Subject: Washing drone for guardrails and signs

Hello,

We maintain motorways and build our own field equipment. Today a lane is closed and a crew washes guardrails, signs and barriers by hand. We want a coaxial multirotor drone that does this from the hard shoulder. We need 50 a year for our depots.

It should carry 10 litres of water and spray at least 4 litres a minute from about a metre away. It should also carry a litre of concentrate and mix it in on board, at up to 2 percent. A sortie lasts ten minutes, starting full and spraying straight after take-off.

In flight it may be at most 2.2 m wide from side to side. For the van it must pack down, without tools, so that the largest piece is within 1.4 m long, 0.8 m wide and 0.9 m high. Two people lift it, so 32 kg is the limit with batteries and no liquid. Crews must be able to change a damaged arm on site.

It works in rain, road spray and the gusts of passing lorries, and lands on sloping verges, often on one side first. It flies near traffic, so the failure of one motor or one power source must not bring it down. The pilot must be able to stop the rotors even if the flight computer hangs, and must be able to tell nose from tail at dusk.

This is a mid-priced machine. We will pay for reliability, but not for looks. Our workshop machines metal and cuts sheet. It cannot lay up carbon fibre, and costly tooling has to be earned by the number of pieces.

Regards,
Head of Equipment

## Design

**What the rotors must lift**

Liquid, concentrate, leads and a machine of under 32 kg come to about 41 kg at take-off, or 402 N. The severe case is a stopped motor. Its partner on the same axis must then carry that corner alone.

With three pairs, that is 134 N on one rotor. The motor and propeller I have in mind give 147 N at full speed on fresh packs, so 9% would be left for control in a lorry's gust. With four pairs it is 101 N, which leaves nearly half as much again, or about a fifth at the packs' nominal 44.4 V. I take four arms and eight rotors.

The propeller is 30 x 11 inch, 778 mm across. I estimate 6.2 kW in hover with a full tank and 4.3 kW as the mean of a sortie that sprays at once. Two packs of 44.4 V and 11 Ah hold 977 Wh, and 4.3 kW for 0.17 h takes 731 Wh, or 75%. A 24 inch propeller would need about 30/24 of the power and take 94%, with nothing left for a second approach.

Because the two rotors of a pair disturb each other, each works in hover as if it lifted 6.5 kg, or 64 N. Torque follows thrust: 5.35 N m x 64/147 = 2.3 N m, against 2.6 N m continuous and 5.35 N m peak from a 100 rpm/V outrunner. It drives the propeller directly, so there is no reducer to maintain. Thrust on the two 6901 bearings is at most 147 N, about a twentieth of their dynamic rating. The motor controller is about as near its limit as the motor, at 17.6 A in hover against 20 A continuous.

The rotor axes stand 825 mm from the centre. The lower blades turn 445 mm above the ground, at the height of the legs, so the arms cannot be short. At 825 mm the discs end 436 mm from the centre, clear of the legs and 37 mm beyond the hand nuts at the arm roots. From side to side the machine measures 1,945 mm over the blades.

**Arms that come off by hand**

A folding arm would keep its leads connected, but its latch would have to hold the thrust on a short lever. Two rotors at full speed pull 294 N. At the root cone, 471 mm inboard of them, that is 138 N m. A 35 mm latch would see 4 kN. A plug-in arm, held by a cone and by a guide 149 mm further in, loads the guide with 930 N. It also lets a crew change an arm on site, so I plug it in.

The arm is 35 x 1.5 mm aluminium tube. Where it leaves its bonded ferrule the moment is 294 N x 0.41 m = 121 N m, and 121,000 / 1,268 mm³ gives 95 MPa. A fluted M45 x 1.5 nut draws the cone home. A pin 6 mm off the middle enters a slot in the tube, so an arm of the wrong hand, or one upside down, does not go in. That matters because the propellers' directions differ from corner to corner.

The leads from the motor controllers to the body run inside the tube and end in keyed plugs under the top cover, which four thumb screws hold. The blades fold on their hub posts. Each pulls outward with about 2.2 kN at full speed, so a strap ties the tops of both posts and shares that load.

**Getting water past the downwash**

The tank hangs under the body, where its changing weight stays near the middle. It narrows to a sump, and the dip tube ends 4 mm above the floor. It is filled through an upright mouth or through a neck in the nose.

I fix the lances to the airframe. The pilot aims by climbing and turning, and a swivel would add a drive and a wet joint. There are two, 406 mm apart, which pass about 160 mm below the inner edges of the lower front rotor discs. Each passes 2.5 L/min through a 2 mm jet at 13 m/s, which takes about 2.1 bar. The whole 5 L/min through one such jet would take about 7 bar, above the pump's 6 bar bypass.

The diaphragm pump hangs in a short column under the body. A solenoid pump doses up to 120 mL/min from a separate bottle into the suction side, which is 2.4% at full flow.

**Landing on one skid**

I assume 3 g on one side, so two legs share 1,207 N, about 600 N each. At the socket's mouth the lever is 162 mm, and 97,000 N mm / 296 mm³ gives about 330 MPa in an 18 x 1.5 mm tube. Aluminium 6061-T6 would yield, so legs and skids are 7075-T6, which yields at about 500 MPa. The upper two cross-bolts run fore and aft, through the sides of the tube that this bending hardly strains. Two square beams tie the tank rails together across the machine, so that the tank does not twist them.

**Two packs and one stop**

One pack feeds the upper motors and the other the lower ones. Behind ideal diodes the two supplies are tied, so either pack should carry all eight rotors. That is 141 A through a switch rated at 150 A, for under five minutes from a full pack. The price of the tie is that a short on either distribution board, ahead of its motor fuses, loads both packs and can bring the machine down. The tie therefore needs an electronic breaker, quicker than a fuse, that opens before the sound pack's switch does and leaves four rotors at 101 N each. It must still pass 71 A and the peaks of a gust when a pack is lost, so its setting has to be worked out, and flight on four rotors tested.

Each power switch has an enable loop of its own, and the arming button and a relay in the radio sit in both. Either one cuts motors and pump without a command from the flight controller. The stop must not depend on that computer's program, so I accept the loops, but with one loop for both switches a single false opening would stop the machine in the air. Button and relay therefore have separate contacts for each loop, and the relay stays shut without power. One broken wire then costs one pack only. A relay that the radio opens by mistake, or a button that is knocked, still opens both loops and stops the machine in the air. That stays open: the button needs a guard and the relay a coded command, and neither is in the model yet.

**Making fifty a year**

The workshop cannot laminate carbon, so the frame is two laser-cut aluminium plates, 2.28 mm thick and 48 mm apart, with milled clamps and socket blocks between them. Motor mounts and arm-end brackets are needed 400 times a year each, which pays for two extrusion dies. They are then sawn, milled where needed and drilled. Sleeves, nuts, shafts and motor bases are turned.

Blades number 800 a year in two hands, and their thin twisted section suits injection moulding in glass-filled nylon. The tank and bottle are rotomoulded in HDPE, which gives a closed hollow form from a modest mould. The cover and belly are vacuum-formed ABS. Tees, cradle and valve hood are sintered nylon and need no tool. Stators, magnet rings, motor controllers, batteries, valves, pump and the electronic modules are bought.

Each arm is completed on the bench, with leads threaded and lamps plugged in before the controller housings close. The frame takes its clamps, socket blocks, upper plate, boards and packs, then the belly and side panels. Landing gear and tank follow from below, then the arms slide in, and the cover and propellers go on last. The boards lift out through a hatch under the flight controller, and the bottle comes away after one thumb screw and a quick coupling.

Against rain, the bearings are sealed and the controllers potted. The cover squeezes its foam gasket from 5 to 3.5 mm. Inverted motors drain through holes in the bell and a groove across the motor seat.

**Against the brief**

- Liquid, 10 L: met. The tank has room for about 10.6 L, or 10.3 L up to the lower edge of its mouth.
- Spray of 4 L/min: to be tested. By calculation the nozzles pass 5 L/min at 2.1 bar, but that is the pump's full rated flow.
- Spraying from a metre away: to be tested in the downwash. The nozzles end 57 mm behind the foremost sweep of the blades, so the pilot must judge distance by the rotors.
- Concentrate, a litre at 2%: met, with about 1.4 L at up to 2.4%.
- Ten minutes: met by estimate if spraying starts at once. Hovering with a full tank throughout would drain the packs in about nine and a half.
- Width in flight: met, 1.95 m from side to side against 2.2 m. Over the diagonal it is 2.43 m.
- Packed size with the arms off: met, 1,248 x 700 x 790 mm against 1,400 x 800 x 900 mm.
- Packing and arm change without tools: the hand nuts, thumb screws and plugs need none. Feeding the leads in under the upper plate, and reaching the lower motors' plugs beneath the upper ones, are to be tested.
- Mass: to be weighed with the tie's breaker and a second flight controller in. Without them I estimate 30.2 kg without liquid, of which leads are 1.3 kg. That leaves them 1.8 kg, or less if one pack is still to carry all eight rotors within its switch's 150 A. My own budget was 24.9 kg, and aluminium structure is the main reason for the excess.
- One motor lost: thrust suffices by calculation, but its partner then needs 5.35 x 101/147 = 3.7 N m, above the 2.6 N m that it can hold, and its controller carries about 35 A against 20 A, so the pilot must land at once. How long both stand that heat has to be worked out. To be flight-tested.
- One pack lost: not shown. The 141 A is an estimate only 6% under the switch's 150 A, and a pack that sags must give more. The current has to be measured, and a stronger switch fitted if it comes out higher. Late in a sortie the other pack has only a minute or two left. To be flight-tested. Either of two regulators can supply the flight controller, but that single computer remains a weak spot. It needs a second one that takes over if it fails, for about 95 g more. How the motor controllers tell a hung computer, whose pulses may go on, from a sound one has to be worked out.
- Independent stop: provided by the two enable loops. Fed only through the flight controller, the radio could lose its power with that computer, so the second regulator also feeds it straight. A stop with the computer hung is to be tested. Because of the tie, one relay contact that sticks shut would leave all eight rotors running, so each loop is also to be tested by itself.
- Rain and gusts: to be tested.
- One-sided landings: strength suffices by calculation, and a drop on one skid is to be tested. The thin plate round the leg sockets would not do alone. It would take 600 N x 184 mm = 110 N m; half of that over a 100 mm strip is 55,000 / 87 mm³ = 630 MPa, and 6061-T6 yields at about 275. So a block fills the gap between the plates above each socket, 7 mm clear of the arm tube, and three M4 bolts run from the upper plate through it into the socket. One plate then pulls and the other pushes, 50 mm apart, with 110 / 0.05 = 2.2 kN. Over the block's width of 37 mm that is 26 MPa, and each bolt bears on the upper plate with 730 N, or 80 MPa. The two inner bolts, about 22 mm from where the socket presses, pull with 2.5 kN each, and an M4 of class 70 holds 3.9 kN. Blocks and bolts add 0.5 kg. How steep a verge it can stand on without tipping is still to be calculated from its centre of gravity and the 660 mm track.
- Nose and tail at dusk: red lamps in front and green behind, to be tested for visibility.
- Fifty a year at a middle price: not costed, which must be done before release. The processes suit the number, except that the pump column's ribbed extrusion needs a die for about 4.4 m a year. That does not earn one, so the column must become a plain 76 x 2 mm tube.

Three needs are still missed: a short on a distribution board, a dead flight controller or a false stop can bring the machine down. The breaker in the tie, the second flight controller, the button's guard and the relay's coded command are not in the model that follows, and I hold back its release until all four are.

design.py (build123d, millimetres) builds the pieces and their assembly, and ends with product, the parts list, where each made piece names the folder of its shop programs. Part 1 of 4:

FILE: design.py
"""Coaxial eight-rotor highway service drone with a 10 litre tank and two fixed lances."""
import functools
import math

from build123d import *


# ---------------------------------------------------------------- layout
ARM_Z = 582  # arm axes above the ground
MOTOR_R = 825  # body centre to each rotor axis
ARM_ANGLES = (45, 135, 225, 315)
M3_CLEAR, M4_CLEAR, M5_CLEAR, M4_CLOSE = 3.4, 4.5, 5.5, 4.1
DOWEL_D, DOWEL_L, KEY_L = 4, 6, 10  # ISO 2338
PITCH = {3: 0.5, 4: 0.7, 5: 0.8, 8: 1.25}
G18_D, G18_PITCH, G18_DRILL = 9.728, 0.907, 8.8  # ISO 228 G1/8 ports
CLINCH = {3: (4.2, 6.3, 1.5), 4: (5.4, 7.9, 2)}  # self-clinching nuts: hole, body, height
SEAL_FREE, SEAL_T, SEAL_D, CAP_SEAL_FREE, CAP_SEAL_T = 1.5, 1.2, 12, 4, 2.8  # flat rings of rubber and, in the caps, of foam, free and screwed down
SIDES = (1, -1)
X, Y, Z = Vector(1, 0, 0), Vector(0, 1, 0), Vector(0, 0, 1)
ON_BASE = (Align.CENTER, Align.CENTER, Align.MIN)

# ---------------------------------------------------------------- arm (x along it, from the body centre)
ARM_D, ARM_WALL = 35, 1.5
ARM_FROM, ARM_TO = 190, 783
ARM_PLUG_SUNK, ARM_PLUG_L = 2, 6  # keeps spray out of the tube
FRAME_GAP = 48  # between the frame plates
SPLIT = 0.3  # each root clamp half stops this short of the tube's axis
INNER_AT, INNER_W, INNER_L, INNER_BOLT_Y, GUIDE_BORE, GUIDE_LEAD = 205, 58, 12, 23.5, ARM_D + 0.2, 1
KEY_Y, KEY_SLOT_W, KEY_SLOT_TO = 6, DOWEL_D + 0.05, INNER_AT + 1  # a pin off the middle sets the arm's roll and takes one hand of arm only
ROOT_FROM, ROOT_TO, ROOT_W, ROOT_BOLT_Y, ROOT_DOWEL_X = 290, 340, 60, 25, 296
ROOT_BOLT_X = (298, 331)
ROOT_WINDOW_L, ROOT_WINDOW_W, ROOT_WINDOW_R = 24, 55, 6  # between the bolts
# Each arm plugs into its root sleeve
SLEEVE_D, SLEEVE_TO, ROOT_THREAD, ROOT_PITCH = 40, 357.5, 45, 1.5
CONE_FROM, CONE_TO, CONE_D, CONE_ANGLE = 351, 358, 36.6, 15
FERRULE_BORE, FERRULE_FLANGE_D, FERRULE_FLANGE_TO, FERRULE_D, FERRULE_TO = 35.1, 43, 361, 39.5, 415
O_RING, O_RING_AT, O_GROOVE_D, O_GROOVE_W = (37, 1.5), 390, 37.3, 2.15  # keeps rain out of the joint, and the nut from shaking loose
NUT_FROM, NUT_GRIP_TO, NUT_TAPER_TO, NUT_TO, NUT_D, NUT_TAIL_D, NUT_BORE, NUT_RELIEF = 341, 364, 385, 399, 50, 43, FERRULE_D + 0.2, 3
FLUTE_D, NUT_FLUTES, NUT_FLUTE_DEEP = 6.35, 12, 0.8

# ---------------------------------------------------------------- pod (x along the arm, from the rotor axis; z from the arm's axis)
BRACKET_FROM, BRACKET_TO, BRACKET_D = -117, ARM_TO - MOTOR_R, 42
BRACKET_W, BRACKET_FLANGE, BRACKET_SPLIT, SADDLE_W = 59, 7, 0.5, 22
BRACKET_SCREW_X, BRACKET_SCREW_Y = (-107, -52), 25
POD_BOLT_X, POD_WAY_X, POD_WAY_D = (-99, -79), -58, 14
POD_HOLES = [*zip(POD_BOLT_X, (M4_CLOSE, M4_CLEAR)), (POD_WAY_X, POD_WAY_D)]  # the first bolt fits closely, and sets both barrels upright on the arm
MOUNT_DOWEL_X = -30  # sets the motor upright on its barrel
BARREL_Z, BARREL_D, BARREL_WALL, BARREL_TO = 43, 38, 2, 40
MOUTH_X, MOUTH_ANGLE = -89, 50
BOLT_SEAT, BOLT_SEAT_D = 17.2, 11.113  # spot faces under the barrel's axis
LEAD_WAY_X, LEAD_WAY_D = 13, 16
POD_BUSH_Z, POD_BUSH_L = 29, 14
MOUNT_FROM, MOUNT_TO, MOUNT_D, RING_FROM, EAR_FROM = -78, 40, 43, -41, -22
DECK_W, DECK_LOW = 41.7, 14  # the clamp's flat top, which the housing straddles
EAR_T, EAR_LOW, SLIT_W = 6.5, -29, 3.175
EAR_Y = SLIT_W / 2 + EAR_T
EAR_SCREW_X, EAR_SCREW_Z = (-12, 30), -24.8
SIDE_SCREW_X, SIDE_SCREW_Z = (-28, 30), 18
HOUSING_W, HOUSING_H, HOUSING_WALL, HOUSING_ROOF, HOUSING_SKIRT, HOUSING_R = 46, 22.5, 2, 3, 7, 4.5
FIN_FROM, FIN_TO, FIN_Y, FIN_W, FIN_DEEP = -73, -47, (-15, -7.5, 0, 7.5, 15), 3.175, 1.5
WEEP_W, WEEP_DEEP = FIN_W, FIN_DEEP  # a groove across the motor's seat drains an inverted housing, so that no water stands on the bearing
MOTOR_Z = BARREL_Z + MOUNT_D / 2 + HOUSING_H
ESC_FROM, ESC_TO, ESC_W, ESC_H, ESC_PLATE, ESC_PLUGS_TO = -74, -14, 38, 11, 2, -5
ESC_SCREWS = [(-68, 15.5), (-20, -15.5)]
ESC_POWER_Y, ESC_LAMP_Y, ESC_PHASE_Y, ESC_ROWS = 4.5, -9, 9, (5, 9)  # its sockets, in two rows
LENS_D, LENS_H, LENS_PLUG, LAMP_BOARD_D, LAMP_BOARD_T, LAMP_PLUG_Y = 38, 16, 8, 30, 1.6, 8
LENS_PLUG_D = BARREL_D - 2 * BARREL_WALL - 0.4  # room for silicone in a raw tube
LENS_OUT = [(0, LENS_H), (LENS_D / 2, 3, -20.4), (LENS_D / 2, 0)]
LENS_TAIL = [(LENS_PLUG_D / 2, 0), (LENS_PLUG_D / 2, 0.5 - LENS_PLUG), (LENS_PLUG_D / 2 - 0.5, -LENS_PLUG)]
LENS_IN = [(LAMP_BOARD_D / 2 + 0.1, -LENS_PLUG), (LAMP_BOARD_D / 2 + 0.1, LAMP_BOARD_T - LENS_PLUG), (14, LAMP_BOARD_T - LENS_PLUG), (14, 3), (10, 7)]

# ---------------------------------------------------------------- motor (z from its foot)
CAN_D, CAN_FROM, CAN_TO, MOTOR_H = 88.6, 12, 33.5, 41
IRON_BORE, MAGNET_BORE, MAGNETS, MAGNET_W = 85.6, 81.8, 42, 4.8
STATOR_D, STATOR_BORE, STATOR_FROM, STATOR_TO, STATOR_SLOTS, WINDING_IN, WINDING_OUT, WINDING_END = 81, 40, 11, 31, 36, 54, 77, 3.5
BASE_D, BASE_FLOOR, BASE_WELL_IN, BASE_WELL_OUT = 86, 2.5, 44, 81
VENTS, VENT_W, VENT_H, VENT_FROM = 24, 4.763, 7, 36
FOOT_PCD, PHASE_WAY_X, PHASE_WAY_D, SHAFT_WAY_D = 32, 28.5, 11, 20
BEARING_BORE, BEARING_D, BEARING_W, BEARING_INNER_D, BEARING_SHOULDER_D, LOWER_BEARING_Z = 12, 24, 6, 15.8, 21, 0.5  # 6901-2RS
UPPER_BEARING_Z, BEARING_SEAT_D = STATOR_TO - BEARING_W, BEARING_D - 0.012
SPACER_D, SPACER_BORE, SPACER_L = 15, 12.2, UPPER_BEARING_Z - LOWER_BEARING_Z - BEARING_W
CAP_WEB, CAP_SKIN, CAP_BOSS_D, CAP_RIM_BORE, CAP_CORE_D, CAP_EDGE = 36, 39, 15.5, 82, 40, 2.5
COLLAR_D, COLLAR_Z, SHAFT_SEAT_D, SHAFT_END, SHAFT_HOLLOW = 15.8, 39.3, 12.03, 1.5, 32
PILOT_D, PILOT_H, PROP_PCD = 10, 3, 31  # propeller face: four M3 on a 31 mm circle round a 10 mm pilot
DRAIN_D, DRAIN_PCD = 3, 76  # rain runs out of an inverted bell

# ---------------------------------------------------------------- propeller, 30 x 11 inch, folding
ROTOR_R, BLADE_PITCH, PIVOT_X = 389, 279, 34
HUB_W, HUB_T, HUB_DISC_D, POST_D, STRAP_W, STRAP_T, STRAP_BORE = 22, 4, 40, 9.95, 20, 3.04, 8
STOP_Y, STOP_D, FOLD_AHEAD, FOLD_BACK = 14, 6, 128.6, 126.2  # the pegs that a folded blade lies against, and how far it swings to them
EYE_D, EYE_T, EYE_BORE, GATE_FLAT, BLADE_WASHER = 36, 6, 12, 0.3, (10.5, 20, 2)
BLADE_BUSH = (10, EYE_BORE + 0.04, EYE_T)  # ISO 3547 wrapped bush 10 x 12 x 6
LARGE_WASHER = (5.3, 15, 1.2)  # DIN 9021 M5
PIVOT_SPRING = (11, 15, 3.2)  # crest-to-crest wave spring as fitted, 2 mm shorter than free; its waves are not drawn
STACK = EYE_T + 2 * BLADE_WASHER[2]
POST_H = STACK + PIVOT_SPRING[2]  # the screws draw the strap tight onto the posts' shoulders; the springs alone set the friction, 0.25 N m
SPIGOT_D, SPIGOT_H = STRAP_BORE - 0.05, 2.8  # in the strap, which shares each blade's pull of 2.2 kN
BLADE_Z = MOTOR_H + HUB_T + STACK / 2
TRAILING_EDGE = 0.8
# distance from the pivot, chord, thickness, share of the chord ahead of the span line, share of the full twist and camber
BLADE_ROWS = [(10, 28, 5.7, 0.5, 0), (22, 29, 5.7, 0.5, 0.03), (42, 34, 5.2, 0.45, 0.35), (65, 44, 4.5, 0.4, 0.75), (95, 57, 4.1, 0.38, 1), (130, 62, 4, 0.36, 1),
              (175, 58, 3.7, 0.35, 1), (225, 50, 3.2, 0.35, 1), (275, 41, 2.7, 0.34, 1), (315, 33, 2.2, 0.32, 1), (340, 26, 1.9, 0.26, 1), (ROTOR_R - PIVOT_X, 16, 1.5, 0.05, 1)]
CAMBER = 0.04
ROTOR_POSE = 90

# ---------------------------------------------------------------- body
BODY_L, BODY_W, BODY_R, PLATE_T = 550, 444, 100, 2.28
FLOOR_Z, CEILING_Z = ARM_Z - FRAME_GAP / 2, ARM_Z + FRAME_GAP / 2
UNDER_Z, TOP_Z = FLOOR_Z - PLATE_T, CEILING_Z + PLATE_T
RAIL_L, RAIL_FLANGE, RAIL_WALL, RAIL_SCREW_X, RAIL_SCREW_Y = 368.4, 14, 3.6, (-150, 0, 150), 213
RAIL_WEB, RAIL_RIB = 1.8, (2, 15)  # the web is thin but for the rib that takes the panel's screws
PANEL_L, PANEL_TOP, PANEL_TAB_LOW, PANEL_T, PANEL_R, PANEL_FLANGE_L, PANEL_FLANGE_TO, PANEL_RELIEF = 340, 629, 528, 0.91, 1.5, 290, 85, 2
PANEL_SCREWS = [(s * x, z) for s in SIDES for x, z in ((159, 588), (131, 593), (84, 588), (70, 593), (23, 588), (10, 593))]
PANEL_SLOT_X, PANEL_SLOT_Z, PANEL_SLOT_L, PANEL_SLOT_W = 109, 618, 10, 2.5
WALL_INSET, WALL_WRAP, WALL_H, WALL_PORT_D = 3, 47.7, FRAME_GAP - 0.6, 12.2
CORNER_SEAL_W, CORNER_SEAL_T, CORNER_SEAL_AT = 9, 4, 306.5  # foam on each root clamp, which the ends of wall and rail press in by 30%
POST_W, POST_Y, POST_SCREW_Z = 10, 105, (-10, 10)
POST_X = BODY_L / 2 - WALL_INSET - PANEL_T - POST_W / 2
SHELL_STANDOFF, SHELL_WALL, SHELL_GAP = 15, 1.4, 0.3
BELLY_Z = UNDER_Z - SHELL_STANDOFF - SHELL_WALL
SHELL_H = UNDER_Z - SHELL_GAP - BELLY_Z
SHELL_ROWS = [(0.3, 0), (0.7, 4), (1.6, 8), (4, 12), (8, 14.8), (13, SHELL_H - 0.4), (19, SHELL_H)]  # inset from the body's outline, depth
BELLY_SCREWS = [(sx * x, sy * 100) for sx in SIDES for sy in SIDES for x in (85, 125)]
GASKET_FREE, GASKET_T, GASKET_W, COVER_WALL, COVER_STANDOFF = 5, 3.5, 9.5, 1.3, 70  # the cover's rim squeezes the foam by 30%
COVER_H = COVER_STANDOFF + COVER_WALL - GASKET_T
COVER_ROWS = [(2, 0), (2.3, 4), (3, 11), (4.8, 24), (9.4, 35), (20, 43), (38, 49), (65, 55), (95, 62), (118, COVER_H - 1), (132, COVER_H)]
ROOF_Z = TOP_Z + GASKET_T + COVER_H
COVER_SCREWS = [(128, 72), (118, -72), (-128, 72), (-128, -72)]  # one is out of step, so that the compass can't face backward
DOME_AT, DOME_D, DOME_H = (-14, 0), 96, 37
AERIAL_AT, AERIAL_D, AERIAL_H = (91, -60), 15, 48
MAST_AT, MAST_D, MAST_WALL, DISC_D, DISC_H, DISC_TOP = (111, 40), 4, 0.5, 46, 11, 790
STUD_D, STUD_L, STUD_WASHER = 8, 9, (8.4, 16, 1.6)  # aerials and mast foot: M8 x 1
FOOT_D, FOOT_H, FOOT_SOCKET, FOOT_BUSH_D, FOOT_BUSH_L = 14, 16, 12, 4.5, 5
FOOT_Z = ROOF_Z + SEAL_T
MAST_FROM, DISC_SOCKET = FOOT_Z + FOOT_H - FOOT_SOCKET, 6
MAST_L = DISC_TOP - DISC_H + DISC_SOCKET - MAST_FROM
CAMERA_AT, CAMERA_W, CAMERA_H, CAMERA_SUNK, POD_H, POD_WALL, POD_TOP_L, POD_TOP_SHIFT = (-105, 100), 62, 28, 8, 44, 2, 84, -9
POD_Z = BELLY_Z - PANEL_T
WIRE_WAY_D = 12

# ---------------------------------------------------------------- electrics
PACK_L, PACK_W, PACK_H, PACK_Y, PAD_W, PAD_T = 206, 91, 68, 158, 85, 3
STRAP_X, BAND_W, BAND_T, PACK_LOOP_L, PACK_LOOP_H = (-55, 55), 20, 1.5, 80, 14
PACK_STOP = (12, 60, 12)
BOARD_W, BOARD_T, BOARD_SPACERS = 130, 2.5, (10, 20)
BOARD_Z = (UNDER_Z + BOARD_SPACERS[0], UNDER_Z + sum(BOARD_SPACERS) + BOARD_T)
BOARD_SCREWS = [(sx * 19, sy * 54) for sx in SIDES for sy in SIDES]
XT60_AT, XT60_SIZE, XT60_PITCH, PIN_INSET = 50, (34, 15.6, 8.2), 7.2, 2.5
XT30_AT, XT30_SIZE, XT30_PITCH = 53, (24, 10.2, 5.2), 5
TERMINAL_X, TERMINAL_Y, TERMINAL_W, TERMINAL_H, TERMINAL_PINS, TERMINAL_PITCH, TERMINAL_HOLE_D, LUG_L = 54, 11, 13, 7, 5, 2.54, 1.5, 24
HATCH_L, HATCH_W, BOARD_WAY = 268, 112, BOARD_W + 8  # the boards lift out through the upper plate
BRIDGE_L, BRIDGE_W, BRIDGE_SCREWS = 168, 44, [(sx * 14, sy * 77) for sx in SIDES for sy in SIDES]
BRIDGE_TOP = TOP_Z + PLATE_T
MAIN_PLUG_AT, MAIN_PLUG_SIZE = (176, -76), (26, 48, 13)
SWITCH_AT, SWITCH_SIZE = (176, 0), (56, 44, 16)
CONTROLLER_SIZE, DAMPER_T = (76, 52, 18), 3
MODULE_AT, MODULE_SIZE, EAR_REACH, MODULE_EAR_T = (190, 72), (58, 40, 16), 5, 2
SPARE_AT = (75, -89)  # the second regulator, between hatch and battery

# ---------------------------------------------------------------- landing gear (z up the leg, from the skid's axis)
TUBE_D, TUBE_WALL, LEG_X, TRACK, SPLAY = 18, 1.5, 192, 660, 19
SKID_L, FOAM_D, FOAM_BORE, FOAM_L, PLUG_H = 656, 40, TUBE_D - 0.5, 120, 5
SKID_Z = FOAM_D / 2
TEE_D, TEE_RUN, TEE_BRANCH, TEE_BORE, TEE_FLOOR, TEE_BOLT_Z, TEE_PAD_D = 24, 30, 38, 18.3, 11, 26, 8
TEE_PIN_UP = 21  # above the rail the leg is pinned fore and aft, through the fibres that a landing does not strain
RAIL_UP = 309
SOCKET_UP = (UNDER_Z - SKID_Z) / math.cos(math.radians(SPLAY))
SOCKET_Y = TRACK / 2 - SOCKET_UP * math.sin(math.radians(SPLAY))
SOCKET_D, SOCKET_BOSS_D, SOCKET_L, SOCKET_FLOOR, SOCKET_BOLT_Z, SOCKET_BORE, SOCKET_WAY_D = 41, 24, 70, 22, -56, 18.1, 15
SOCKET_OUT = [(SOCKET_BOSS_D / 2 - 1, -SOCKET_L), (SOCKET_BOSS_D / 2, 1 - SOCKET_L), (SOCKET_BOSS_D / 2, -36), (SOCKET_D / 2, -18)]
SOCKET_SCREWS = [(sx * 10, 2 + sy * 10) for sx in SIDES for sy in SIDES]
BLOCK_OUT = [(20, 7), (-20, 7), (-20, -4), (-6, -20), (6, -20), (20, -4)]  # the block above each socket, from the middle of its screws; the long side faces the arm
SOCKET_SLOT_W, SOCKET_SLOT_L, SOCKET_SLOT_Y = 48, 58, SOCKET_Y + 11
SOCKET_SEAL_W, SOCKET_SEAL_L, SOCKET_SEAL_Y, SOCKET_SEAL_FREE = 7, SOCKET_SLOT_L + 4, SOCKET_SLOT_Y - 2, 18  # foam round each of these slots, between shell and plate
TANK_RAIL_Y = TRACK / 2 - RAIL_UP * math.sin(math.radians(SPLAY))
TANK_RAIL_Z = SKID_Z + RAIL_UP * math.cos(math.radians(SPLAY))
TANK_RAIL_L = 2 * (LEG_X - TEE_FLOOR)

# ---------------------------------------------------------------- spraying gear
TANK_X, TANK_TOP, TANK_WALL, TANK_EDGE = -4, 298, 3, 9
TANK_ROWS = [(TANK_TOP, 308, 330, 55), (250, 304, 328, 60), (198, 286, 318, 80), (138, 66, 66, 22)]  # height, length, width, corner
SPOUT_X, SPOUT_Z, SPOUT_RISE, SPOUT_D, SPOUT_L = 150, 274, 13, 36, 104
GAUGE_W, GAUGE_FROM, GAUGE_TO, DENT_X, DENT_Z, DENT_H, DENT_W, DENT_DEEP = 38, 207, 282, 54, 266, 22, 9, 2.5
HANGER_X, HANGER_Y, PICKUP_AT, BREATHER_AT, MOUTH_AT = 110, 135, (-24, -22), (72, 100), (-8, 121)
BOSS_D, BOSS_FLANGE, BOSS_SPIGOT_D, BOSS_L, BOSS_HOLE_D, INSERT_D, INSERT_L = 26, 3, 15.9, 11, 16, 6, 8
DIP_D, DIP_BORE, DIP_SOCKET, DIP_L = 10, 8, 4, 146
TRAY_Z = TANK_TOP + BOSS_FLANGE
TRAY_TOP = TRAY_Z + PLATE_T
TRAY_W, TRAY_BAR_W, TRAY_MIDDLE_W, TONGUE_TO, TONGUE_W = 294, 22, 122, 160, 80
LANCE_Y, LANCE_Z, LANCE_D, LANCE_WALL, LANCE_FROM, LANCE_TO = 203, 286, 12, 1.5, -150, 837
CLAMP_L, CLAMP_W, CLAMP_TAB_T, CLAMP_TAB_TO, CLAMP_SLIT = 20, 25, 6, HANGER_Y - 9, 2.381
CLAMP_SPAN = math.hypot(TANK_RAIL_Y - LANCE_Y, TANK_RAIL_Z - LANCE_Z)
CLAMP_LEAN = math.degrees(math.atan2(TANK_RAIL_Z - LANCE_Z, TANK_RAIL_Y - LANCE_Y))
CLAMP_SCREW_AT = 20  # from the rail toward the lance
BEAM_W, BEAM_WALL, BEAM_R, BEAM_L, BEAM_SCREW_Y, BEAM_WAY_D = 15, 1, 1.5, 400, 160, 9.5  # ties each pair of clamps, so that the tank does not twist its rails
BEAM_Z = TRAY_TOP + CLAMP_TAB_T
TIE_X, LEG_TIE_UP, TIE_W, TIE_T, VALVE_LEAD_D = (-131, -88, -76, 50, 74, 140), (442, 460, 478), 3.6, 1, 3.5
STEM_FREE, STEM_NECK_D, STEM_BORE, STEM_COLLAR, STEM_RELIEF = 28, 6.5, 4, 2, 2
LANCE_THREAD, NOZZLE_THREAD = (10, 14), (8, 12)  # M10 x 1 and M8 x 1, with their lengths on the stem
NOZZLE_L, JET_D = 50, 2
NOZZLE_BORE, NOZZLE_BORE_L, VANE_L, CHECK_L = 7, 23, 4, 8  # holds the swirl vane and, behind it, the valve that stops drips
NOZZLE_OUT = [(14.5, NOZZLE_L), (15, NOZZLE_L - 0.5), (15, 45), (10.5, 32), (7, 0.5), (6.5, 0)]
NOZZLE_IN = [(13, NOZZLE_L), (8.5, 34), (5, 27)]
BOTTLE_FROM, BOTTLE_TO, BOTTLE_W, BOTTLE_TOP, BOTTLE_WALL, BOTTLE_EDGE, BOTTLE_SHOULDER, BOTTLE_LEAN = 63, 190, 90, 472, 2.5, 12, 32, 7
CRADLE_FLOOR, CRADLE_WALL, CRADLE_SIDE_H, CRADLE_LIP_H, CRADLE_FOOT_D, CRADLE_PLAY = 3, 2, 20, 10, 10, 0.5
CRADLE_SCREWS = [(x, s * 30) for x in (75, 150) for s in SIDES]
BOTTLE_Z = BEAM_Z + BEAM_W + CRADLE_FLOOR
NECK_X, NECK_H, NECK_PITCH, NECK_THREAD_L, NECK_FLANGE, NECK_SPIGOT = 135, 22, 3, 15, 2.5, 6
BOTTLE_NECK, FILLER_NECK, TANK_NECK = (50, 58, 44, 38), (33, SPOUT_D + 1, SPOUT_D - 2 * TANK_WALL, 23), (60, 68, 54, 48)  # thread, flange, hole in the vessel, bore
BOTTLE_LOCK, LOCK_TAB_W, LOCK_TAB_T, LOCK_SLOT_L, BOTTLE_PORT = (126, BOTTLE_Z + 28), 30, 3, 8, (0, 405)
BOTTLE_CAP, FILLER_CAP, TANK_CAP, CAP_ROOF, VENT_D = (60, 20, 16), (42, 20, 12), (70, 20, 18), 3, 1  # diameter, height, flutes
CAP_FLUTE_DEEP, CAP_FLUTE_L = 1.5, 13
COLUMN_X, COLUMN_D, COLUMN_WALL, COLUMN_FROM = -20, 76, 2, 450
COLUMN_RIB_X, COLUMN_RIB_D = 14, 3.6
COLUMN_L = BELLY_Z - 0.5 - COLUMN_FROM
CHEEK_T, CHEEK_L, CHEEK_H, CHEEK_SCREW_Y, CHEEK_BOLT_Z = 9, 110, 32, 38, (-9, -23)
CHEEK_X, COLUMN_NUT_X = (COLUMN_D + CHEEK_T) / 2, COLUMN_D / 2 - COLUMN_WALL - 0.11  # the nuts bear on the round wall by their edges
PUMP_HEAD_D, PUMP_HEAD_H, PUMP_SCREW_Z, PUMP_SCREW_ANGLES = 74, 56, 7, (45, 135, 225, 315)
PUMP_PORT_X, PUMP_PORT_Y, PUMP_PORT_Z = -28, -44, (-10, -62)  # inlet, outlet
HOOD_FROM, HOOD_TO, HOOD_W, HOOD_H, HOOD_WALL, HOOD_R, HOOD_FOOT = -64, 48, 96, 76, 2, 6, 4
HOOD_X, HOOD_L = (HOOD_FROM + HOOD_TO) / 2, HOOD_TO - HOOD_FROM
HOOD_FOOT_X, HOOD_FOOT_Y, HOOD_SPLIT, HOOD_WINDOW_Y, HOOD_WINDOW_H, HOOD_ARCH_W = 43, HOOD_W / 2 + 5, 0.2, 33, 25, 20
HOOD_SCREWS = [(HOOD_X + sx * HOOD_FOOT_X, sy * HOOD_FOOT_Y) for sx in SIDES for sy in SIDES]
PIPE_H, HOSE_D, DOSING_HOSE_D, SUCTION_REACH, STRAINER_L, BARB_TO, COUPLING_OUT, PUSH_IN = 16, 8, 4, 18, 48, 20, 20, 10
SPRAY_VALVE_AT, DOSING_PUMP_AT, METER_AT, VALVE_EAR, VALVE_EAR_T, VALVE_PORT, DOSING_PUMP_H = (-34, 24), (6, -22), (18, 24), (11, -17), 4, 20, 50


# ================================================================ modelling helpers
def hole(at, along, d, depth, **more):
    """A drilled hole: where it starts, which way it runs, its diameter and its full-diameter depth."""
    return {"at": list(at), "along": list(along), "d": d, "depth": depth, **more}


def tapped(at, along, size, thread, depth=None):
    """A coarse thread; without a depth the hole runs through."""
    return hole(at, along, math.ceil(10 * (size - PITCH[size]) - 0.01) / 10, depth or thread, tap=size, tap_depth=thread, blind=bool(depth))


def dowel_hole(at, along, depth):
    return hole(at, along, DOWEL_D - 0.2, depth, ream=DOWEL_D)


def rod(at, along, d, length, mode=Mode.ADD):
    with Locations(Plane(tuple(at), z_dir=tuple(along))):
        Cylinder(d / 2, length, align=ON_BASE, mode=mode)


def drill(holes):
    for h in holes:
        rod(h["at"], h["along"], h.get("ream", h["d"]), h["depth"], Mode.SUBTRACT)
        if "tap" in h:
            rod(h["at"], h["along"], h["tap"], h["tap_depth"], Mode.SUBTRACT)
        if h.get("blind"):
            with Locations(Plane(Vector(h["at"]) + Vector(h["along"]) * h["depth"], z_dir=tuple(h["along"]))):
                Cone(h["d"] / 2, 0, 0.3 * h["d"], align=ON_BASE, mode=Mode.SUBTRACT)


def outline(points):
    """A face through (x, y) points; a third number is the radius of the arc that leads there, positive to the left."""
    with BuildSketch() as sketch:
        with BuildLine():
            for a, b in zip(points, points[1:] + points[:1]):
                RadiusArc(a[:2], b[:2], -b[2]) if len(b) > 2 else Line(a[:2], b[:2])
        make_face()
    return sketch.sketch


def turned(profile, mode=Mode.ADD):
    """Revolves a half section of (radius, z) points about z."""
    revolve(Plane.XZ * outline(profile), Axis.Z, mode=mode)


def circle_of(pcd, angles=(45, 135, 225, 315)):
    return [(pcd / 2 * math.cos(math.radians(a)), pcd / 2 * math.sin(math.radians(a))) for a in angles]


def flute_places(d, count, deep):
    """The centres of the finger flutes round a grip."""
    return circle_of(d + FLUTE_D - 2 * deep, [360 * (k + 0.5) / count for k in range(count)])


def flute(places, top, length):
    with BuildSketch(Plane.XY.offset(top)) as sketch:
        with Locations(places):
            Circle(FLUTE_D / 2)
    extrude(sketch.sketch, -length, mode=Mode.SUBTRACT)


def facing(at, way):
    """A place whose z points that way."""
    return Plane(tuple(at), z_dir=tuple(way)).location


def spot(place, x=0.0, y=0.0, z=0.0):
    return (place * Pos(x, y, z)).position


def way(place, direction):
    return spot(place, *direction) - place.position


def tube(d, wall, length, holes=()):
    with BuildPart() as part:
        with BuildSketch():
            Circle(d / 2)
            Circle(d / 2 - wall, mode=Mode.SUBTRACT)
        extrude(amount=length)
        drill(holes)
    return part.part


def ring(bore, outside, height):
    return tube(outside, (outside - bore) / 2, height)


def thread(d, pitch, start, end, male=False):
    return {"male": male, "d": d, "pitch": pitch, "from": list(start), "to": list(end)}


def threads_of(holes):
    return [thread(h["tap"], h.get("pitch") or PITCH[h["tap"]], h["at"], Vector(h["at"]) + Vector(h["along"]) * h["tap_depth"]) for h in holes if "tap" in h]


# ================================================================ standard parts
@functools.cache
def cap_screw(d, length):
    """ISO 4762."""
    head, key = {3: (5.5, 2.5), 4: (7, 3), 5: (8.5, 4)}[d]
    with BuildPart() as part:
        turned([(0, -length), (0.38 * d, -length), (d / 2, 0.12 * d - length), (d / 2, 0), (head / 2, 0), (head / 2, 0.9 * d), (head / 2 - 0.1 * d, d), (0, d)])
        with BuildSketch(Plane.XY.offset(d)):
            RegularPolygon(key / 2, 6, major_radius=False)
        extrude(amount=-0.55 * d, mode=Mode.SUBTRACT)
    return part.part


@functools.cache
def button_screw(d, length):
    """ISO 7380."""
    (head, key), high = {3: (5.7, 2), 4: (7.6, 2.5), 5: (9.5, 3), 8: (14, 5)}[d], 0.55 * d
    with BuildPart() as part:
        turned([(0, -length), (0.38 * d, -length), (d / 2, 0.12 * d - length), (d / 2, 0), (head / 2, 0), (head / 2, 0.15 * high), (0.42 * d, high, 1.1 * d), (0, high)])
        with BuildSketch(Plane.XY.offset(high)):
            RegularPolygon(key / 2, 6, major_radius=False)
        extrude(amount=-0.35 * d, mode=Mode.SUBTRACT)
    return part.part


@functools.cache
def hexagon(d, flats, height, collar=0.0):
    """A nut or a stand-off; with a collar, a nylon-insert nut."""
    with BuildPart() as part:
        with BuildSketch():
            RegularPolygon(flats / 2, 6, major_radius=False)
        extrude(amount=height)
        if collar:
            rod((0, 0, height), Z, 0.92 * flats, collar)
        rod((0, 0, 0), Z, d, height + collar, Mode.SUBTRACT)
    return part.part


def clinch_nut(d):
    """Origin on the sheet's face; the shank points into it."""
    shank, body, high = CLINCH[d]
    with BuildPart() as part:
        turned([(d / 2, -0.9), (shank / 2, -0.9), (shank / 2, 0), (body / 2, 0), (body / 2, high), (d / 2, high)])
    return part.part


def make_board_stand_off():
    """M3, with a stud below and a thread above."""
    with BuildPart() as part:
        extrude(hex_face(5.5), BOARD_SPACERS[1], dir=Z)
        rod((0, 0, 0), -Z, 3, 6)
        rod((0, 0, BOARD_SPACERS[1]), -Z, 3, 7, Mode.SUBTRACT)
    return part.part


def make_insert():
    with BuildPart() as part:
        turned([(2.5, -INSERT_L), (INSERT_D / 2, -INSERT_L), (INSERT_D / 2, 0), (2.5, 0)])
    return part.part


def bush(hole_d, length, flange=1.5):
    """A rubber cable bush, a little larger than its hole; origin under its flange."""
    r = hole_d / 2
    with BuildPart() as part:
        turned([(r - 0.9, -length), (r - 0.2, -length), (r + 0.15, 0.5 - length), (r + 0.15, 0), *([(r + flange, 0), (r + flange, 1), (r - 0.9, 1)] if flange else [(r - 0.9, 0)])])
    return part.part


def thumb_screw(d, head, high, length):
    """DIN 653."""
    with BuildPart() as part:
        turned([(0, -length), (d / 2 - 0.5, -length), (d / 2, 0.5 - length), (d / 2, 0), (head / 2, 0), (head / 2, high - 0.5), (head / 2 - 0.5, high), (0, high)])
    return part.part


def dowel(length):
    with BuildPart() as part:
        Cylinder(DOWEL_D / 2, length, align=ON_BASE)
        chamfer(part.edges().filter_by(GeomType.CIRCLE), 0.4)
    return part.part


def make_o_ring():
    with BuildPart() as part:
        Torus(sum(O_RING) / 2, O_RING[1] / 2)
    return part.part


# ================================================================ arms
ARM_HOLES = [hole((0, ARM_D / 2, MOTOR_R + x - ARM_FROM), -Y, d, ARM_D) for x, d in POD_HOLES]


def key_slot(hand):
    """Open to the tube's inner end, in its underside."""
    with BuildSketch(Plane.XZ) as sketch:
        with Locations((hand * KEY_Y, 0)):
            SlotCenterToCenter(2 * (KEY_SLOT_TO - ARM_FROM), KEY_SLOT_W, rotation=90)
    return sketch.sketch


def arm_tube(hand):
    """Hand 1 carries an upper rotor that turns counter-clockwise."""
    with BuildPart() as part:
        add(tube(ARM_D, ARM_WALL, ARM_TO - ARM_FROM, ARM_HOLES))
        extrude(key_slot(hand), ARM_D, dir=-Y, mode=Mode.SUBTRACT)
    return part.part


def make_arm_tube():
    return arm_tube(1)


def make_mirrored_arm_tube():
    return arm_tube(-1)


def make_arm_plug():
    with BuildPart() as part:
        r = ARM_D / 2 - ARM_WALL + 0.3
        turned([(0, 0), (0, -2), (r - 2.5, -2), (r - 2.5, -ARM_PLUG_L), (r - 0.8, -ARM_PLUG_L), (r, 1.5 - ARM_PLUG_L), (r, 0)])
    return part.part


def cone_r(at):
    return CONE_D / 2 + (at - CONE_FROM) * math.tan(math.radians(CONE_ANGLE))


# Sleeve, ferrule and nut have their origin at the body's centre, and z along the arm.
SLEEVE_OUT = [(SLEEVE_D / 2 - 0.5, ROOT_FROM), (SLEEVE_D / 2, ROOT_FROM + 0.5), (SLEEVE_D / 2, ROOT_TO), (ROOT_THREAD / 2, ROOT_TO), (ROOT_THREAD / 2, SLEEVE_TO - 1), (ROOT_THREAD / 2 - 1, SLEEVE_TO)]
SLEEVE_IN = [(cone_r(SLEEVE_TO), SLEEVE_TO), (GUIDE_BORE / 2, CONE_FROM - (CONE_D - GUIDE_BORE) / 2 / math.tan(math.radians(CONE_ANGLE))), (GUIDE_BORE / 2, ROOT_FROM)]
SLEEVE_HOLES = [hole((0, -SLEEVE_D / 2, ROOT_DOWEL_X), Y, M4_CLOSE, 4)]
FERRULE_CONE = [(cone_r(CONE_FROM), CONE_FROM), (cone_r(CONE_TO), CONE_TO), (FERRULE_FLANGE_D / 2, CONE_TO), (FERRULE_FLANGE_D / 2, FERRULE_FLANGE_TO)]
FERRULE_TAIL = [(FERRULE_D / 2 - 0.8, FERRULE_TO), (FERRULE_D / 2, FERRULE_TO - 2), (FERRULE_D / 2, FERRULE_FLANGE_TO), (FERRULE_FLANGE_D / 2, FERRULE_FLANGE_TO)]
FERRULE_IN = [(FERRULE_BORE / 2 + 0.5, FERRULE_TO), (FERRULE_BORE / 2, FERRULE_TO - 0.5), (FERRULE_BORE / 2, CONE_FROM)]
NUT_OUT = [(NUT_TAIL_D / 2 - 0.5, NUT_TO), (NUT_TAIL_D / 2, NUT_TO - 0.5), (NUT_TAIL_D / 2, NUT_TAPER_TO), (NUT_D / 2, NUT_GRIP_TO), (NUT_D / 2, NUT_FROM + 0.5), (NUT_D / 2 - 0.5, NUT_FROM)]
NUT_IN = [(ROOT_THREAD / 2, NUT_FROM), (ROOT_THREAD / 2, FERRULE_FLANGE_TO), (NUT_BORE / 2 + 0.4, FERRULE_FLANGE_TO), (NUT_BORE / 2, FERRULE_FLANGE_TO + 1), (NUT_BORE / 2, NUT_TO)]
NUT_FLUTE_PLACES = flute_places(NUT_D, NUT_FLUTES, NUT_FLUTE_DEEP)


def make_root_sleeve():
    with BuildPart() as part:
        turned([*SLEEVE_OUT, *SLEEVE_IN])
        drill(SLEEVE_HOLES)
    return part.part


def make_arm_ferrule():
    """Bonded to the tube with epoxy, in a jig that sets the arm's length."""
    with BuildPart() as part:
        turned([*FERRULE_CONE, *FERRULE_TAIL[-2::-1], *FERRULE_IN])
        with BuildSketch(Plane.XY.offset(O_RING_AT)):
            Circle(FERRULE_D)
            Circle(O_GROOVE_D / 2, mode=Mode.SUBTRACT)
        extrude(amount=O_GROOVE_W / 2, both=True, mode=Mode.SUBTRACT)
    return part.part


def make_arm_nut():
    with BuildPart() as part:
        turned([*NUT_OUT, *NUT_IN])
        flute(NUT_FLUTE_PLACES, NUT_TAPER_TO, NUT_TAPER_TO - NUT_FROM)
    return part.part


def clamp_half_section(width, bore, gap):
    """Half a tube clamp between the frame plates, seen along the tube."""
    with BuildSketch() as sketch:
        with Locations((0, gap)):
            Rectangle(width, FRAME_GAP / 2 - gap, align=(Align.CENTER, Align.MIN))
        Circle(bore / 2, mode=Mode.SUBTRACT)
    return sketch.sketch


ROOT_L = ROOT_TO - ROOT_FROM
ROOT_HOLES = [hole((x - ROOT_FROM, s * ROOT_BOLT_Y, FRAME_GAP / 2), -Z, M4_CLEAR, FRAME_GAP / 2) for x in ROOT_BOLT_X for s in SIDES]
ROOT_DOWEL = dowel_hole((ROOT_DOWEL_X - ROOT_FROM, 0, FRAME_GAP / 2), -Z, 5)
INNER_HOLES = [*(hole((0, s * INNER_BOLT_Y, FRAME_GAP / 2), -Z, M4_CLEAR, FRAME_GAP / 2) for s in SIDES), *(dowel_hole((0, s * KEY_Y, FRAME_GAP / 2), -Z, KEY_L) for s in SIDES)]


def root_window():
    with BuildSketch() as sketch:
        with Locations((sum(ROOT_BOLT_X) / 2 - ROOT_FROM, 0)):
            RectangleRounded(ROOT_WINDOW_L, ROOT_WINDOW_W, ROOT_WINDOW_R)
    return sketch.sketch


def make_root_clamp():
    with BuildPart() as part:
        extrude(Plane.YZ * clamp_half_section(ROOT_W, SLEEVE_D, SPLIT), ROOT_L, dir=X)
        extrude(root_window(), FRAME_GAP / 2, dir=Z, mode=Mode.SUBTRACT)
        drill([*ROOT_HOLES, ROOT_DOWEL])
    return part.part


def make_corner_seal():
    with BuildPart() as part:
        extrude(strip_outline(FRAME_GAP, CORNER_SEAL_W), CORNER_SEAL_T)
    return part.part


def strip_outline(length, width):
    with BuildSketch() as sketch:
        Rectangle(length, width)
    return sketch.sketch


def make_inner_clamp():
    """Two of these close face to face, and guide the arm's inner end."""
    with BuildPart() as part:
        extrude(Plane.YZ * clamp_half_section(INNER_W, GUIDE_BORE, 0), INNER_L / 2, both=True)
        with Locations(Plane.YZ.offset(INNER_L / 2 - GUIDE_LEAD)):
            Cone(GUIDE_BORE / 2, GUIDE_BORE / 2 + GUIDE_LEAD, GUIDE_LEAD, align=ON_BASE, mode=Mode.SUBTRACT)
        drill(INNER_HOLES)
    return part.part


def bracket_section():
    """Half of the arm-end clamp with its two flanges and the saddle that a barrel lies in."""
    with BuildSketch() as sketch:
        Circle(BRACKET_D / 2)
        Rectangle(BRACKET_W, 2 * (BRACKET_SPLIT + BRACKET_FLANGE))
        Rectangle(SADDLE_W, BARREL_Z - BARREL_D / 2 + 3, align=(Align.CENTER, Align.MIN))
        with Locations((0, BARREL_Z)):
            Circle(BARREL_D / 2, mode=Mode.SUBTRACT)
        Circle(ARM_D / 2, mode=Mode.SUBTRACT)
        with Locations((0, BRACKET_SPLIT)):
            Rectangle(2 * BRACKET_W, BRACKET_D, align=(Align.CENTER, Align.MAX), mode=Mode.SUBTRACT)
    return sketch.sketch


FLANGE_Z = BRACKET_SPLIT + BRACKET_FLANGE
BRACKET_HOLES = [*(hole((x, BRACKET_SCREW_Y, FLANGE_Z), -Z, M4_CLEAR, BRACKET_FLANGE) for x in BRACKET_SCREW_X),
                 *(tapped((x, -BRACKET_SCREW_Y, FLANGE_Z), -Z, 4, BRACKET_FLANGE) for x in BRACKET_SCREW_X),
                 *(hole((x, 0, BARREL_Z - BARREL_D / 2 + 2), -Z, d, 11) for x, d in POD_HOLES)]


def make_arm_end_bracket():
    with BuildPart() as part:
        extrude(Plane.YZ.offset(BRACKET_FROM) * bracket_section(), BRACKET_TO - BRACKET_FROM, dir=X)
        drill(BRACKET_HOLES)
    return part.part


# ================================================================ motor mount (origin on the barrel's axis, under the motor)
BARREL_HOLES = [*(hole((x, 0, -BARREL_D / 2), Z, d, 5) for x, d in POD_HOLES),
                hole((LEAD_WAY_X, 0, BARREL_D / 2), -Z, LEAD_WAY_D + 3, 7), dowel_hole((MOUNT_DOWEL_X, 0, BARREL_D / 2), -Z, 5)]


def make_barrel():
    with BuildPart() as part:
        with BuildSketch(Plane.YZ.offset(BARREL_TO)):
            Circle(BARREL_D / 2)
            Circle(BARREL_D / 2 - BARREL_WALL, mode=Mode.SUBTRACT)
        extrude(amount=MOUTH_X - BARREL_D - BARREL_TO)
        split(bisect_by=Plane((MOUTH_X, 0, 0), z_dir=(1, 0, -math.tan(math.radians(MOUTH_ANGLE)))))
        for x in POD_BOLT_X:
            rod((x, 0, -BOLT_SEAT), Z, BOLT_SEAT_D, 5, Mode.SUBTRACT)
        drill(BARREL_HOLES)
    return part.part


def mount_section():
    """The extruded clamp: a ring with a flat top and, below, the lug that is slit into two ears."""
    with BuildSketch() as sketch:
        Circle(MOUNT_D / 2)
        with Locations((0, DECK_LOW)):
            Rectangle(DECK_W, MOUNT_D / 2 - DECK_LOW, align=(Align.CENTER, Align.MIN))
        Rectangle(2 * EAR_Y, -EAR_LOW, align=(Align.CENTER, Align.MAX))
        Circle(BARREL_D / 2, mode=Mode.SUBTRACT)
    return sketch.sketch


MOUNT_HOLES = [*(hole((x, EAR_Y, EAR_SCREW_Z), -Y, M4_CLEAR, EAR_T + 1) for x in EAR_SCREW_X),
               *(tapped((x, -EAR_Y, EAR_SCREW_Z), Y, 4, EAR_T) for x in EAR_SCREW_X),
               *(tapped((x, s * DECK_W / 2, SIDE_SCREW_Z), -s * Y, 3, 6.5, 8) for x in SIDE_SCREW_X for s in SIDES),
               *(tapped((x, y, MOUNT_D / 2), -Z, 3, 5, 6) for x, y in ESC_SCREWS),
               hole((LEAD_WAY_X, 0, MOUNT_D / 2), -Z, LEAD_WAY_D, 6), dowel_hole((MOUNT_DOWEL_X, 0, MOUNT_D / 2), -Z, 4)]


def make_motor_mount():
    with BuildPart() as part:
        extrude(Plane.YZ.offset(MOUNT_FROM) * mount_section(), MOUNT_TO - MOUNT_FROM, dir=X)
        for end, level in ((RING_FROM, DECK_LOW), (EAR_FROM, -MOUNT_D / 2)):
            with Locations((end, 0, level)):
                Box(60, 60, 60, align=(Align.MAX, Align.CENTER, Align.MAX), mode=Mode.SUBTRACT)
        with Locations((0, 0, 1 - BARREL_D / 2)):
            Box(200, SLIT_W, 20, align=(Align.CENTER, Align.CENTER, Align.MAX), mode=Mode.SUBTRACT)
        drill(MOUNT_HOLES)
    return part.part


HOUSING_L, HOUSING_X = MOUNT_TO - MOUNT_FROM, (MOUNT_TO + MOUNT_FROM) / 2
HOUSING_ROOF_HOLES = [*((x, y, M4_CLEAR) for x, y in circle_of(FOOT_PCD)), (PHASE_WAY_X, 0, PHASE_WAY_D), (0, 0, SHAFT_WAY_D)]
HOUSING_HOLES = [hole((x, s * HOUSING_W / 2, BARREL_Z + SIDE_SCREW_Z - MOTOR_Z), -s * Y, M3_CLEAR, HOUSING_WALL) for x in SIDE_SCREW_X for s in SIDES]


def housing_pocket():
    with BuildSketch() as sketch:
        with Locations((HOUSING_X, 0)):
            RectangleRounded(HOUSING_L - 2 * HOUSING_WALL, HOUSING_W - 2 * HOUSING_WALL, HOUSING_R)
    return sketch.sketch


def make_controller_housing():
    """Origin under the motor's foot. Its skirts straddle the mount, and its end walls stand on it."""
    with BuildPart() as part:
        with Locations((HOUSING_X, 0, 0)):
            Box(HOUSING_L, HOUSING_W, HOUSING_H + HOUSING_SKIRT, align=(Align.CENTER, Align.CENTER, Align.MAX))
        with Locations((HOUSING_X, 0, -HOUSING_H)):
            Box(HOUSING_L, HOUSING_W - 2 * HOUSING_WALL, HOUSING_SKIRT, align=(Align.CENTER, Align.CENTER, Align.MAX), mode=Mode.SUBTRACT)
        extrude(Plane.XY.offset(-HOUSING_ROOF) * housing_pocket(), HOUSING_H, dir=-Z, mode=Mode.SUBTRACT)
        with BuildSketch():
            with Locations([((FIN_FROM + FIN_TO) / 2, y) for y in FIN_Y]):
                SlotCenterToCenter(FIN_TO - FIN_FROM, FIN_W)
        extrude(amount=-FIN_DEEP, mode=Mode.SUBTRACT)
        Box(WEEP_W, HOUSING_W, WEEP_DEEP, align=(Align.CENTER, Align.CENTER, Align.MAX), mode=Mode.SUBTRACT)
        for x, y, d in HOUSING_ROOF_HOLES:
            rod((x, y, 0), -Z, d, HOUSING_ROOF, Mode.SUBTRACT)
        drill(HOUSING_HOLES)
    return part.part


def make_motor_controller():
    """With the plugs of power, phase, signal and lamp leads in its sockets."""
    with BuildPart() as part:
        with Locations(((ESC_FROM + ESC_TO) / 2, 0, 0)):
            Box(ESC_TO - ESC_FROM, ESC_W, ESC_PLATE, align=ON_BASE)
            Box(ESC_TO - ESC_FROM, ESC_W - 14, ESC_H, align=ON_BASE)
            Box(ESC_TO - ESC_FROM - 22, ESC_W, ESC_H - 3, align=ON_BASE)
        for y, row, d in (*((s * ESC_POWER_Y, 0, 4.6) for s in SIDES), (0, 0, 4), (ESC_LAMP_Y, 0, 3), *((k * ESC_PHASE_Y, 1, 3.6) for k in (-1, 0, 1))):
            rod((ESC_TO, y, ESC_ROWS[row]), X, d, ESC_PLUGS_TO - ESC_TO)
        drill([hole((x, y, 0), Z, M3_CLEAR, ESC_PLATE) for x, y in ESC_SCREWS])
    return part.part


def make_lamp_lens():
    with BuildPart() as part:
        turned([(0, LENS_IN[-1][1]), *LENS_OUT, *LENS_TAIL, *LENS_IN])
    return part.part


def make_lamp_board():
    with BuildPart() as part:
        Cylinder(LAMP_BOARD_D / 2, LAMP_BOARD_T, align=ON_BASE)
    return part.part


# ================================================================ motor (origin at its foot)
TOWER_D = STATOR_BORE - 0.05
BASE_OUT = [(TOWER_D / 2 - 0.5, STATOR_TO), (TOWER_D / 2, STATOR_TO - 0.5), (TOWER_D / 2, STATOR_FROM), (BASE_D / 2 - 0.3, STATOR_FROM), (BASE_D / 2, STATOR_FROM - 0.3), (BASE_D / 2, 0)]
BASE_IN = [(BEARING_SEAT_D / 2 + 0.3, STATOR_TO), (BEARING_SEAT_D / 2, STATOR_TO - 0.3), (BEARING_SEAT_D / 2, UPPER_BEARING_Z), (BEARING_SHOULDER_D / 2, UPPER_BEARING_Z),
           (BEARING_SHOULDER_D / 2, LOWER_BEARING_Z + BEARING_W), (BEARING_SEAT_D / 2, LOWER_BEARING_Z + BEARING_W), (BEARING_SEAT_D / 2, 0.3), (BEARING_SEAT_D / 2 + 0.3, 0)]
BASE_HOLES = [*(tapped((x, y, 0), Z, 4, 8, 10.5) for x, y in circle_of(FOOT_PCD)), hole((PHASE_WAY_X, 0, 0), Z, PHASE_WAY_D, BASE_FLOOR)]


def make_motor_base():
    with BuildPart() as part:
        turned([*BASE_OUT, *BASE_IN[::-1]])
        with BuildSketch(Plane.XY.offset(BASE_FLOOR)):
            Circle(BASE_WELL_OUT / 2)
            Circle(BASE_WELL_IN / 2, mode=Mode.SUBTRACT)
        extrude(amount=STATOR_FROM, mode=Mode.SUBTRACT)
        with BuildSketch():
            with PolarLocations(VENT_FROM + 5, VENTS, 180 / VENTS):
                SlotCenterToCenter(10, VENT_W)
        extrude(amount=VENT_H, mode=Mode.SUBTRACT)
        drill(BASE_HOLES)
    return part.part


def make_stator():
    with BuildPart() as part:
        with BuildSketch(Plane.XY.offset(STATOR_FROM)):
            Circle(STATOR_D / 2)
            Circle(STATOR_BORE / 2, mode=Mode.SUBTRACT)
            with PolarLocations(STATOR_D / 2, STATOR_SLOTS):
                Rectangle(3, 1.8, mode=Mode.SUBTRACT)
        extrude(amount=STATOR_TO - STATOR_FROM)
        low, high = STATOR_FROM - WINDING_END, STATOR_TO + WINDING_END
        turned([(WINDING_IN / 2, low + 2), (WINDING_IN / 2 + 2, low, 2), (WINDING_OUT / 2 - 2, low), (WINDING_OUT / 2, low + 2, 2),
                (WINDING_OUT / 2, high - 2), (WINDING_OUT / 2 - 2, high, 2), (WINDING_IN / 2 + 2, high), (WINDING_IN / 2, high - 2, 2)])
    return part.part


def make_magnet_ring():
    with BuildPart() as part:
        with BuildSketch(Plane.XY.offset(CAN_FROM)):
            Circle(CAN_D / 2)
            Circle(IRON_BORE / 2, mode=Mode.SUBTRACT)
        extrude(amount=CAN_TO - CAN_FROM)
        with BuildSketch(Plane.XY.offset(CAN_FROM)):
            with PolarLocations(MAGNET_BORE / 2, MAGNETS):
                Rectangle(2.2, MAGNET_W, align=(Align.MIN, Align.CENTER))
        extrude(amount=STATOR_TO - 0.5 - CAN_FROM)
    return part.part

CAP_SPIGOT_D = IRON_BORE - 0.06
CAP_OUT = [(CAP_SPIGOT_D / 2 - 0.3, STATOR_TO), (CAP_SPIGOT_D / 2, STATOR_TO + 0.3), (CAP_SPIGOT_D / 2, CAN_TO), (CAN_D / 2, CAN_TO), (CAN_D / 2, MOTOR_H - CAP_EDGE), (CAN_D / 2 - CAP_EDGE, MOTOR_H)]
CAP_HOLES = [tapped((x, y, MOTOR_H), -Z, 3, MOTOR_H - CAP_WEB) for x, y in circle_of(PROP_PCD)]
CAP_DRAINS = [hole((x, y, MOTOR_H), -Z, DRAIN_D, MOTOR_H - CAP_SKIN) for x, y in circle_of(DRAIN_PCD)]


def make_bell_cap():
    """With shaft and magnet ring in it, the bell is balanced to ISO 21940 G6.3 by epoxy putty inside the rim."""
    with BuildPart() as part:
        turned([*CAP_OUT, (COLLAR_D / 2 + 0.1, MOTOR_H), (COLLAR_D / 2 + 0.1, COLLAR_Z), (BEARING_BORE / 2 + 0.3, COLLAR_Z), (BEARING_BORE / 2, COLLAR_Z - 0.3), (BEARING_BORE / 2, STATOR_TO)])
        for inside, level in ((CAP_BOSS_D, CAP_WEB), (CAP_CORE_D, CAP_SKIN)):
            with BuildSketch(Plane.XY.offset(level)):
                Circle(CAP_RIM_BORE / 2)
                Circle(inside / 2, mode=Mode.SUBTRACT)
            extrude(amount=STATOR_TO - level, mode=Mode.SUBTRACT)
        drill(CAP_HOLES + CAP_DRAINS)
    return part.part


SHAFT_TOP = MOTOR_H + PILOT_H
SHAFT_OUT = [(BEARING_BORE / 2 - 0.5, SHAFT_END), (BEARING_BORE / 2, SHAFT_END + 0.5), (BEARING_BORE / 2, STATOR_TO), (SHAFT_SEAT_D / 2, STATOR_TO + 0.05), (SHAFT_SEAT_D / 2, COLLAR_Z), (COLLAR_D / 2, COLLAR_Z), (COLLAR_D / 2, MOTOR_H - 0.2)]
SHAFT_PILOT = [(PILOT_D / 2 - 0.02, MOTOR_H - 0.2), (PILOT_D / 2 - 0.02, SHAFT_TOP - 0.5), (PILOT_D / 2 - 0.52, SHAFT_TOP)]
SHAFT_HOLES = [tapped((0, 0, SHAFT_END), Z, 8, 13, SHAFT_HOLLOW)]  # the screw's head bears on the lower bearing's inner ring


def make_motor_shaft():
    with BuildPart() as part:
        turned([(0, SHAFT_END), *SHAFT_OUT, *SHAFT_PILOT, (0, SHAFT_TOP)])
        drill(SHAFT_HOLES)
    return part.part


def make_bearing_spacer():
    return ring(SPACER_BORE, SPACER_D, SPACER_L)


# ================================================================ propeller
def hub_outline():
    with BuildSketch() as sketch:
        SlotCenterToCenter(2 * PIVOT_X, HUB_W)
        Circle(HUB_DISC_D / 2)
        fillet([v for v in sketch.vertices() if 1 < abs(v.X) < HUB_DISC_D / 2 - 1], 8)
    return sketch.sketch


HUB_H = HUB_T + POST_H + SPIGOT_H
HUB_HOLES = [*(hole((x, y, HUB_T), -Z, M3_CLEAR, HUB_T) for x, y in circle_of(PROP_PCD)), hole((0, 0, HUB_T), -Z, PILOT_D, HUB_T),
             *(hole((s * PIVOT_X, 0, HUB_H), -Z, 4.2, HUB_H, tap=5, tap_depth=13) for s in SIDES)]


def make_hub():
    with BuildPart() as part:
        extrude(hub_outline(), HUB_T)
        with Locations([(s * PIVOT_X, 0, HUB_T) for s in SIDES]):
            Cylinder(POST_D / 2, POST_H, align=ON_BASE)
            Cylinder(SPIGOT_D / 2, POST_H + SPIGOT_H, align=ON_BASE)
        with Locations([(0, s * STOP_Y, HUB_T) for s in SIDES]):
            Cylinder(STOP_D / 2, POST_H, align=ON_BASE)
        drill(HUB_HOLES)
    return part.part


def strap_outline():
    with BuildSketch() as sketch:
        Rectangle(2 * PIVOT_X, STRAP_W - 8)
        with Locations([(s * PIVOT_X, 0) for s in SIDES]):
            Circle(STRAP_W / 2)
        fillet([v for v in sketch.vertices() if abs(v.Y) > 1], 10)
    return sketch.sketch


STRAP_HOLES = [hole((s * PIVOT_X, 0, STRAP_T), -Z, STRAP_BORE - 0.2, STRAP_T, ream=STRAP_BORE) for s in SIDES]


def make_hub_strap():
    with BuildPart() as part:
        extrude(strap_outline(), STRAP_T)
        drill(STRAP_HOLES)
    return part.part


def blade_point(row, u, skin, hand):
    """A point of a blade section, u of the way from the leading edge, on the upper skin (1), the mean line (0) or the lower skin (-1)."""
    x, chord, thick, ahead, share = row
    twist = share * math.atan(BLADE_PITCH / (2 * math.pi * (x + PIVOT_X)))
    tail = 0.5 + 0.5 * share
    fullest = 0.5 / (0.5 + tail)
    half = (thick - TRAILING_EDGE * fullest) / 2 * (u / fullest) ** 0.5 * ((1 - u) / (1 - fullest)) ** tail + TRAILING_EDGE / 2 * u
    along = chord * (ahead - u)
    return Vector(x, hand * along * math.cos(twist), along * math.sin(twist) + 4 * CAMBER * share * chord * u * (1 - u) + skin * half)


def blade_section(row, hand):
    shares = [(1 - math.cos(math.pi * k / 8)) / 2 for k in range(9)]
    points = [blade_point(row, u, 1, hand) for u in shares[::-1]] + [blade_point(row, u, -1, hand) for u in shares[1:]]
    return Face(Wire([Edge.make_spline(points, parameters=list(range(len(points)))), Edge.make_line(points[-1], points[0])]))
